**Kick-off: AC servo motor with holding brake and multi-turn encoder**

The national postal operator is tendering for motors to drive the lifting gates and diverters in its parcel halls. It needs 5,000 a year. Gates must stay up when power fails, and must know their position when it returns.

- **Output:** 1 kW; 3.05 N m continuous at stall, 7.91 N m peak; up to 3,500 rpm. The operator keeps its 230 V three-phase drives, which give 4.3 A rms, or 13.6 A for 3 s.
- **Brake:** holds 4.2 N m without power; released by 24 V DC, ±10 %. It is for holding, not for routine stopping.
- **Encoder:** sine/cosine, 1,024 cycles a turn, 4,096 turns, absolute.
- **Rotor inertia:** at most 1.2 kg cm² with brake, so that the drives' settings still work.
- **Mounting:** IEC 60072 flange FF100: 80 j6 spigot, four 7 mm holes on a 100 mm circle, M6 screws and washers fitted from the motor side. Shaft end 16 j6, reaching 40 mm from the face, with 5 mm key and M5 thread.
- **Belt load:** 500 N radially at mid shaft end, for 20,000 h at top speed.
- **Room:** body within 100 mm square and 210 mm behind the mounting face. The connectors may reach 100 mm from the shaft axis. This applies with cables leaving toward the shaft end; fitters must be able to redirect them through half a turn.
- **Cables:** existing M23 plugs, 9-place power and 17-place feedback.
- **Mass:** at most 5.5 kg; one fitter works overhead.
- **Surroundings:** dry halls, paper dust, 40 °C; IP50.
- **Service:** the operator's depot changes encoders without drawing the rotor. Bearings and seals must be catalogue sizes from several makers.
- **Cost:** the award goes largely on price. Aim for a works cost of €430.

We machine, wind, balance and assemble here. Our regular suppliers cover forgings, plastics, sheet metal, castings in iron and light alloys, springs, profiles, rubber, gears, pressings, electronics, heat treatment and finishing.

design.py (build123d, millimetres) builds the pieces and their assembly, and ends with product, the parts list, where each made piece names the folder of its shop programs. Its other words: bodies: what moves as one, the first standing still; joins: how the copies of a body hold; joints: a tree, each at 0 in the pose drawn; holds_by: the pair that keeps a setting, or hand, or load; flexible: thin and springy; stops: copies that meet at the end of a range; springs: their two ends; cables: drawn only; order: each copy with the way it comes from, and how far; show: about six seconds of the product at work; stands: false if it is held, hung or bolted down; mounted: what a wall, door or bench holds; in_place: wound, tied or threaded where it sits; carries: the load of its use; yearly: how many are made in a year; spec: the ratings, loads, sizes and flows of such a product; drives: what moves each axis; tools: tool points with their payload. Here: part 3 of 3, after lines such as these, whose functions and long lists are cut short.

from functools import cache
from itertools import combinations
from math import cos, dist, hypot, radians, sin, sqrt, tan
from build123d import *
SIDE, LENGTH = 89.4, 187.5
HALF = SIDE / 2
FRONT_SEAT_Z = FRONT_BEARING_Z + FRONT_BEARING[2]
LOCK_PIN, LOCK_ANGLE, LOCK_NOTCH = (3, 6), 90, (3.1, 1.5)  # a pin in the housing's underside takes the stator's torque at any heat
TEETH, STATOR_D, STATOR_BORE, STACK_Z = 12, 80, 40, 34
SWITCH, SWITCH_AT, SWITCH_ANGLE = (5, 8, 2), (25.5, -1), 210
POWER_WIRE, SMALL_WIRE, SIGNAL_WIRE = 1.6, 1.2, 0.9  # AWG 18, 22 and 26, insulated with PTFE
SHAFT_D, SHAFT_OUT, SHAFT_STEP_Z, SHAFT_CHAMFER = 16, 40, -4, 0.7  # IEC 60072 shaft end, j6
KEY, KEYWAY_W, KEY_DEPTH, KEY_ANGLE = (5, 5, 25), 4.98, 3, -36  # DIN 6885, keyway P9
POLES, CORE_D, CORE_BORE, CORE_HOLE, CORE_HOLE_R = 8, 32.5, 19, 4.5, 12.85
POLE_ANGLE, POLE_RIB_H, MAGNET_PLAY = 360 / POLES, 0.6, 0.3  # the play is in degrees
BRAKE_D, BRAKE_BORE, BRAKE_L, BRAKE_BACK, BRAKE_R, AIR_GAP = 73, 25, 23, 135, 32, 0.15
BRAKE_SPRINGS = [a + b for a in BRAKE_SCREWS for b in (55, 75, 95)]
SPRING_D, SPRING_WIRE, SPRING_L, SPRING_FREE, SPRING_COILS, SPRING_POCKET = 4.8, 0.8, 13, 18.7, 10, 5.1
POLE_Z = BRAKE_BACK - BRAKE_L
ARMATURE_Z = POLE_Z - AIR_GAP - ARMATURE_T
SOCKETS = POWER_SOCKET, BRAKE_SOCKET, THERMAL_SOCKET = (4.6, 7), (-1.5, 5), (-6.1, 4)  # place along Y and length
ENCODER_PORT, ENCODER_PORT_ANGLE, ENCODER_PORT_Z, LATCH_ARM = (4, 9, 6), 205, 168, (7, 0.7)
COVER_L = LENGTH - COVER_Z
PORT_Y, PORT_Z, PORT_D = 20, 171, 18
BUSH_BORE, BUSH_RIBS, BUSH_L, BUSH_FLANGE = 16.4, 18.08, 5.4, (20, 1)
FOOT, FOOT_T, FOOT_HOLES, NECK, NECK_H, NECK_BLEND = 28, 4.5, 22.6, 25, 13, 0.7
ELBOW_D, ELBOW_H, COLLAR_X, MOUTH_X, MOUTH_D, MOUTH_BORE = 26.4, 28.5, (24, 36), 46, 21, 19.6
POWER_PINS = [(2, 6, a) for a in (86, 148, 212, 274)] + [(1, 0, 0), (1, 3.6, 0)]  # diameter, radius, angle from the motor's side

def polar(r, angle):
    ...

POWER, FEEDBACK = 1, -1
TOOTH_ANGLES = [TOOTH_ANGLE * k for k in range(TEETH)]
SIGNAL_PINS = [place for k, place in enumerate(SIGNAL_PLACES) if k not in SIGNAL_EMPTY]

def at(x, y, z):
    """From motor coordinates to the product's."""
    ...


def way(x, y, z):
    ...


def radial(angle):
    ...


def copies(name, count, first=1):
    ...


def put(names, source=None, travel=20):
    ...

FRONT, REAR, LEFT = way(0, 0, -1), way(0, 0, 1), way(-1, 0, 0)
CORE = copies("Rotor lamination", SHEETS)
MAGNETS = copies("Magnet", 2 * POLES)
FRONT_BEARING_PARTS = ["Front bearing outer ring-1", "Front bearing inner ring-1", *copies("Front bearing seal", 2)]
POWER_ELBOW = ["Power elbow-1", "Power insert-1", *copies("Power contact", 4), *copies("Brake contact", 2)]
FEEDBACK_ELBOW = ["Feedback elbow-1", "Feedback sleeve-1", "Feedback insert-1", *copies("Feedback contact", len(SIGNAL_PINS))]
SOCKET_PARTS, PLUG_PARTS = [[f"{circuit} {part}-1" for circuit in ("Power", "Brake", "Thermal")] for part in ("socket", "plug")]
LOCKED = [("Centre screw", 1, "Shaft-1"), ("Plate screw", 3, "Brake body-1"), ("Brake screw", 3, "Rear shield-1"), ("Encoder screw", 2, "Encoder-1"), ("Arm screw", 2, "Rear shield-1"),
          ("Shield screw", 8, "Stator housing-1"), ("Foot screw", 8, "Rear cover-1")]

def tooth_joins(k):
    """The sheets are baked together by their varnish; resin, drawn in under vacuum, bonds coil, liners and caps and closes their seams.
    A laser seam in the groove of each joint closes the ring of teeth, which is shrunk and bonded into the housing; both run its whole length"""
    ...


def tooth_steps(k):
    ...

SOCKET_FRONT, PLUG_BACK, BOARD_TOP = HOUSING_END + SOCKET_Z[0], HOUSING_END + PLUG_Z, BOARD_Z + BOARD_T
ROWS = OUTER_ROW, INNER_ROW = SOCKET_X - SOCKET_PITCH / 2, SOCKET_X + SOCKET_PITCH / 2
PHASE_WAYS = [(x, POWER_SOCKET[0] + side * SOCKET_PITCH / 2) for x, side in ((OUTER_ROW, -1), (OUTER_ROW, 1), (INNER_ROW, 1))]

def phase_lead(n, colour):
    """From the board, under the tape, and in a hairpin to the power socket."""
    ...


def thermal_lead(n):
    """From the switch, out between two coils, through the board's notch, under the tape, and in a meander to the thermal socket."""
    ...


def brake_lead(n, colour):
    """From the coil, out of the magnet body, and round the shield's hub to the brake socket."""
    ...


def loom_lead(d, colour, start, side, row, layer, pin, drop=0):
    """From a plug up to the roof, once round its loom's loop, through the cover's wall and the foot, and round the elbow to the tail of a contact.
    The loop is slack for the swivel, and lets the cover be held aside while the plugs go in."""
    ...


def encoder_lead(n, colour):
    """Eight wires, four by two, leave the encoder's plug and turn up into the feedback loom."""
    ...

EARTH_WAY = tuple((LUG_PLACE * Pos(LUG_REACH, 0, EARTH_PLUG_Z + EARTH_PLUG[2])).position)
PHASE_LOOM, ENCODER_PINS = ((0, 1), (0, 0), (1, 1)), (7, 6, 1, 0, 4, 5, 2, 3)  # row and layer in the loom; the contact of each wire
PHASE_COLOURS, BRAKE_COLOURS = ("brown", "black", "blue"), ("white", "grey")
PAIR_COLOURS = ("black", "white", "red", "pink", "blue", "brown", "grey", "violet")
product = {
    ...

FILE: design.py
    "joins": [
        *[join for k in range(TEETH) for join in tooth_joins(k)],
        ["Switch sleeve-1", f"Coil-{TOOTH_ANGLES.index(SWITCH_ANGLE) + 1}", "glue"], ["Stator tape-1", "Connection board-1", "glue"],
        ["Stator pin-1", "Stator housing-1", "press"], ["Lead tape-1", "Stator housing-1", "glue"],
        *[[name, "Shaft-1", "press"] for name in ("Key-1", "Core key-1", "Hub key-1", "Brake hub-1", *copies("Balance plate", 2), *CORE, "Front bearing inner ring-1", "Rear bearing inner ring-1")],
        *[[name, other, "glue"] for n, name in enumerate(MAGNETS) for other in (f"Balance plate-{n // POLES + 1}", "Rotor band-1")],
        ["Front bearing outer ring-1", "Front shield-1", "press"],
        ["Dowel-1", "Front shield-1", "press"], ["Dowel-2", "Rear shield-1", "press"], ["Dowel-3", "Rear shield-1", "press"],
        ["Brake coil-1", "Brake body-1", "glue"],
        ["Rear cover-1", "Rear shield-1", "glue"],  # the bead of soft flange sealant; the screws hold the cover
        *[[name, "Rear cover-1", "press"] for name in copies("Lead bush", 2)],
        # The cover's screws stay tight by their stretch over seven diameters.
        # The others have thread locker, which a hand key undoes and which also seals the tapped holes under the connectors
        *[[name, into, "glue"] for screw, count, into in LOCKED for name in copies(screw, count)],
        *[join for socket, plug in zip(SOCKET_PARTS, PLUG_PARTS) for join in ([socket, "Rear shield-1", "snap"], [plug, socket, "snap"])],
        ["Encoder plug-1", "Encoder-1", "snap"], ["Earth plug-1", "Earth lug-1", "snap"],
        ["Rating label-1", "Stator housing-1", "glue"], ["Warning label-1", "Stator housing-1", "glue"],
    ],
    "joints": [
        {"name": "shaft", "type": "hinge", "on": "frame", "moves": "rotor", "at": at(0, 0, FRONT_SEAT_Z), "axis": FRONT},
        {"name": "brake", "type": "slide", "on": "frame", "moves": "armature", "at": at(0, 0, ARMATURE_Z), "axis": REAR, "range": [0, AIR_GAP]},
        {"name": "power swivel", "type": "hinge", "on": "frame", "moves": "power elbow", "at": at(-HALF - NECK_H, POWER * PORT_Y, PORT_Z), "axis": way(1, 0, 0), "range": [0, 180],
         "holds_by": ["Power elbow-1", "Power foot-1"]},
        {"name": "feedback swivel", "type": "hinge", "on": "frame", "moves": "feedback elbow", "at": at(-HALF - NECK_H, FEEDBACK * PORT_Y, PORT_Z), "axis": LEFT, "range": [0, 180],
         "holds_by": ["Feedback elbow-1", "Feedback foot-1"]},
    ],
    "stops": [{"joint": "brake", "at": 0, "between": ["Armature-1", "Friction disc-1"]}, {"joint": "brake", "at": AIR_GAP, "between": ["Armature-1", "Brake body-1"]}],
    "springs": [{"copy": f"Brake spring-{n + 1}", "from": ["armature", at(*polar(BRAKE_R, a), POLE_Z - AIR_GAP)], "to": ["frame", at(*polar(BRAKE_R, a), POLE_Z - AIR_GAP + SPRING_L)]}
                for n, a in enumerate(BRAKE_SPRINGS)],
    "drives": [{"joint": "shaft", "by": ["Coil-1", "Magnet-1"], "rated": 3.05, "peak": 7.91, "speed": 3500 * 6, "brake": True}],
    "tools": [{"on": "Shaft-1", "at": at(0, 0, -SHAFT_OUT / 2), "payload_kg": 50}],
    # Supply rails, all from the drive in its cabinet, which also holds the fuses, the brake relay with its suppressor and the safe torque off that the stop button trips:
    #   motor, 3 x 230 V, 4.3 A rms, 13.6 A rms for 3 s at most: power contacts A, B, C - power plug and socket - connection board - twelve coils in star, AWG 18
    #   earth: power contact D - earth plug - tab with a screw of its own on the rear shield's bare face, AWG 18; D is also bonded to the connector's shell, and so to the cover
    #   brake, 24 V DC, 0.5 A: contacts F, G - brake plug and socket - brake coil, AWG 22
    #   encoder, 5 V, 0.12 A, with sine, cosine and data pairs: feedback contacts 1 to 6, 9, 10 - encoder plug, AWG 26
    #   thermal input, 24 V, 10 mA: feedback contacts 13, 14 - thermal plug and socket - thermal switch, AWG 26; it has reinforced insulation from the winding all the way
    "cables": [
        *[phase_lead(n, colour) for n, colour in enumerate(PHASE_COLOURS)],
        *[thermal_lead(n) for n in range(2)],
        *[brake_lead(n, colour) for n, colour in enumerate(BRAKE_COLOURS)],
        *[loom_lead(POWER_WIRE, colour, [(*start, PLUG_BACK)], POWER, *place, pin[1:]) for colour, start, place, pin in zip(PHASE_COLOURS, PHASE_WAYS, PHASE_LOOM, POWER_PINS)],
        loom_lead(POWER_WIRE, "green", [EARTH_WAY], POWER, 1, 0, POWER_PINS[3][1:]),
        *[loom_lead(SMALL_WIRE, colour, [(ROWS[n], BRAKE_SOCKET[0], PLUG_BACK)], POWER, n, 2, POWER_PINS[5 - n][1:], drop=4) for n, colour in enumerate(BRAKE_COLOURS)],
        *[encoder_lead(n, colour) for n, colour in enumerate(PAIR_COLOURS)],
        *[loom_lead(SIGNAL_WIRE, "orange", [(ROWS[n], THERMAL_SOCKET[0], PLUG_BACK)], FEEDBACK, n, 4, pin, drop=2) for n, pin in enumerate(SIGNAL_PINS[8:])],
    ],
    "order": [
        *[tooth_steps(k) for k in range(TEETH)],
        {"group": "stator", "steps": [put("@tooth 1"), *[put(f"@tooth {k + 1}", REAR, 80) for k in range(1, TEETH)], put(["Thermal switch-1", "Switch sleeve-1"], REAR),
                                      put("Connection board-1", REAR), {"put": ["Stator tape-1"], "in_place": "wound"}]},
        {"group": "rotor", "steps": [
            put("Shaft-1"), put("Balance plate-1", REAR, 125), put("Core key-1", radial(KEY_ANGLE), 10), *[put(sheet, REAR, 120) for sheet in CORE], put("Balance plate-2", REAR, 70),
            *[put(name, radial(KEY_ANGLE + POLE_ANGLE * (n + 0.5)), 10) for n, name in enumerate(MAGNETS)], {"put": ["Rotor band-1"], "in_place": "wound"},
            put("Hub key-1", radial(KEY_ANGLE), 10), put("Brake hub-1", REAR, 60), put("Hub circlip-1", REAR, 50)]},
        {"group": "front end", "steps": [
            put("Front shield-1"), put("Dowel-1", REAR), put("Spigot seal-1", REAR), put(FRONT_BEARING_PARTS, FRONT, 30), put("Support washer-1", FRONT), put("Front circlip-1", FRONT)]},
        {"group": "brake", "steps": [
            put("Brake body-1"), put("Brake coil-1", FRONT), put(copies("Brake spring", len(BRAKE_SPRINGS)), FRONT), put(copies("Brake collar", 3), FRONT), put("Armature-1", FRONT),
            put("Friction disc-1", FRONT), put("Brake plate-1", FRONT), put(copies("Plate screw", 3), FRONT, 25)]},
        {"group": "rear end", "steps": [
            put("Rear shield-1"), put(copies("Dowel", 2, 2), REAR), put("Spigot seal-2", FRONT, 25), put("@brake", FRONT),
            put(copies("Brake screw", 3), FRONT, 45)]},
        # Hub and disc meet in the open and in sight, clear of the stator's pull, with the brake freed by 24 V at its socket
        {"group": "rotor unit", "steps": [
            put("@rotor"), put("@rear end", REAR, 60), put("Abutment ring-1", REAR, 25), put(["Rear bearing outer ring-1", "Rear bearing inner ring-1"], REAR, 25),
            put("Shaft circlip-1", REAR), put("Wave spring-1", REAR), put("Spring shim-1", REAR), put("Rear circlip-1", REAR)]},
        {"group": "encoder", "steps": [put(["Encoder-1", "Encoder shaft-1"]), put("Torque arm-1", FRONT), put(copies("Encoder screw", 2), FRONT)]},
        # Each connector comes as one unit, foot and elbow, and is swivelled aside for the two screws under its mouth
        {"group": "cover", "steps": [
            put("Rear cover-1"), *[{"put": [name], "path": [way(BUSH_L + 0.5, 0, 0), way(0, 0, -COVER_L)]} for name in copies("Lead bush", 2)],
            put(copies("Foot seal", 2), LEFT), put(["Power foot-1", "Feedback foot-1"], LEFT), put(copies("Foot screw", 8), LEFT), put(POWER_ELBOW, LEFT), put(FEEDBACK_ELBOW, LEFT),
            {"put": ["Power tie-1", "Feedback tie-1"], "in_place": "tied"}]},
        # The housing is warmed to 150 C for the stator, which goes in on a mandrel with a tooth's notch under the pin's hole
        put("Stator housing-1"), put("@stator", FRONT, 95), put("Stator pin-1", radial(LOCK_ANGLE), 10), put("Lead tape-1", REAR, 50),
        put("@front end", FRONT), put(copies("Shield screw", 4), FRONT),
        # A mandrel through the front bearing leads the shaft through the stator; the stator's sockets are passed through the shield's slot 25 mm before it seats
        put("@rotor unit", REAR, 195), put(copies("Shield screw", 4, 5), REAR), *[put(socket, REAR) for socket in SOCKET_PARTS],
        put("@encoder", REAR), put("Centre screw-1", REAR, 55), put(copies("Arm screw", 2), REAR, 35),
        put("Earth lug-1", REAR), put(["Earth screw-1", "Earth washer-1"], REAR),
        *[put(plug, REAR) for plug in PLUG_PARTS], put("Earth plug-1", REAR), put("Encoder plug-1", radial(ENCODER_PORT_ANGLE)),
        put("@cover", REAR, 35), put(copies("Cover screw", 4), REAR, 40),
        put("Key-1", radial(KEY_ANGLE)), put("Rating label-1", radial(0)), put("Warning label-1", radial(-90)),
    ],
    "show": [
        {"move": {"power swivel": 90, "feedback swivel": 90}, "seconds": 0.8}, {"move": {"power swivel": 0, "feedback swivel": 0}, "seconds": 0.8},
        {"move": {"brake": AIR_GAP}, "seconds": 0.3}, {"move": {"shaft": 90}, "seconds": 0.6}, {"move": {"shaft": -90}, "seconds": 0.8},
        {"move": {"shaft": 1080}, "seconds": 2.5}, {"move": {"brake": 0}, "seconds": 0.3},
    ],
    "stands": False,
    "mounted": ["Front shield-1"],
    "carries": [{"on": ["Shaft-1"], "newtons": 500}],
    "spec": {"size": [HALF + ELBOW_H + ELBOW_D / 2 + HALF, LENGTH + SHAFT_OUT, SIDE], "grams": 4700, "mates": [["Front shield-1", "PCD 100"], ["Shaft-1", "M5"]],
             "volts": 230, "watts": 1000, "ip": 50, "loads": [{"joint": "shaft", "newton_metres": 7.91}]},
}
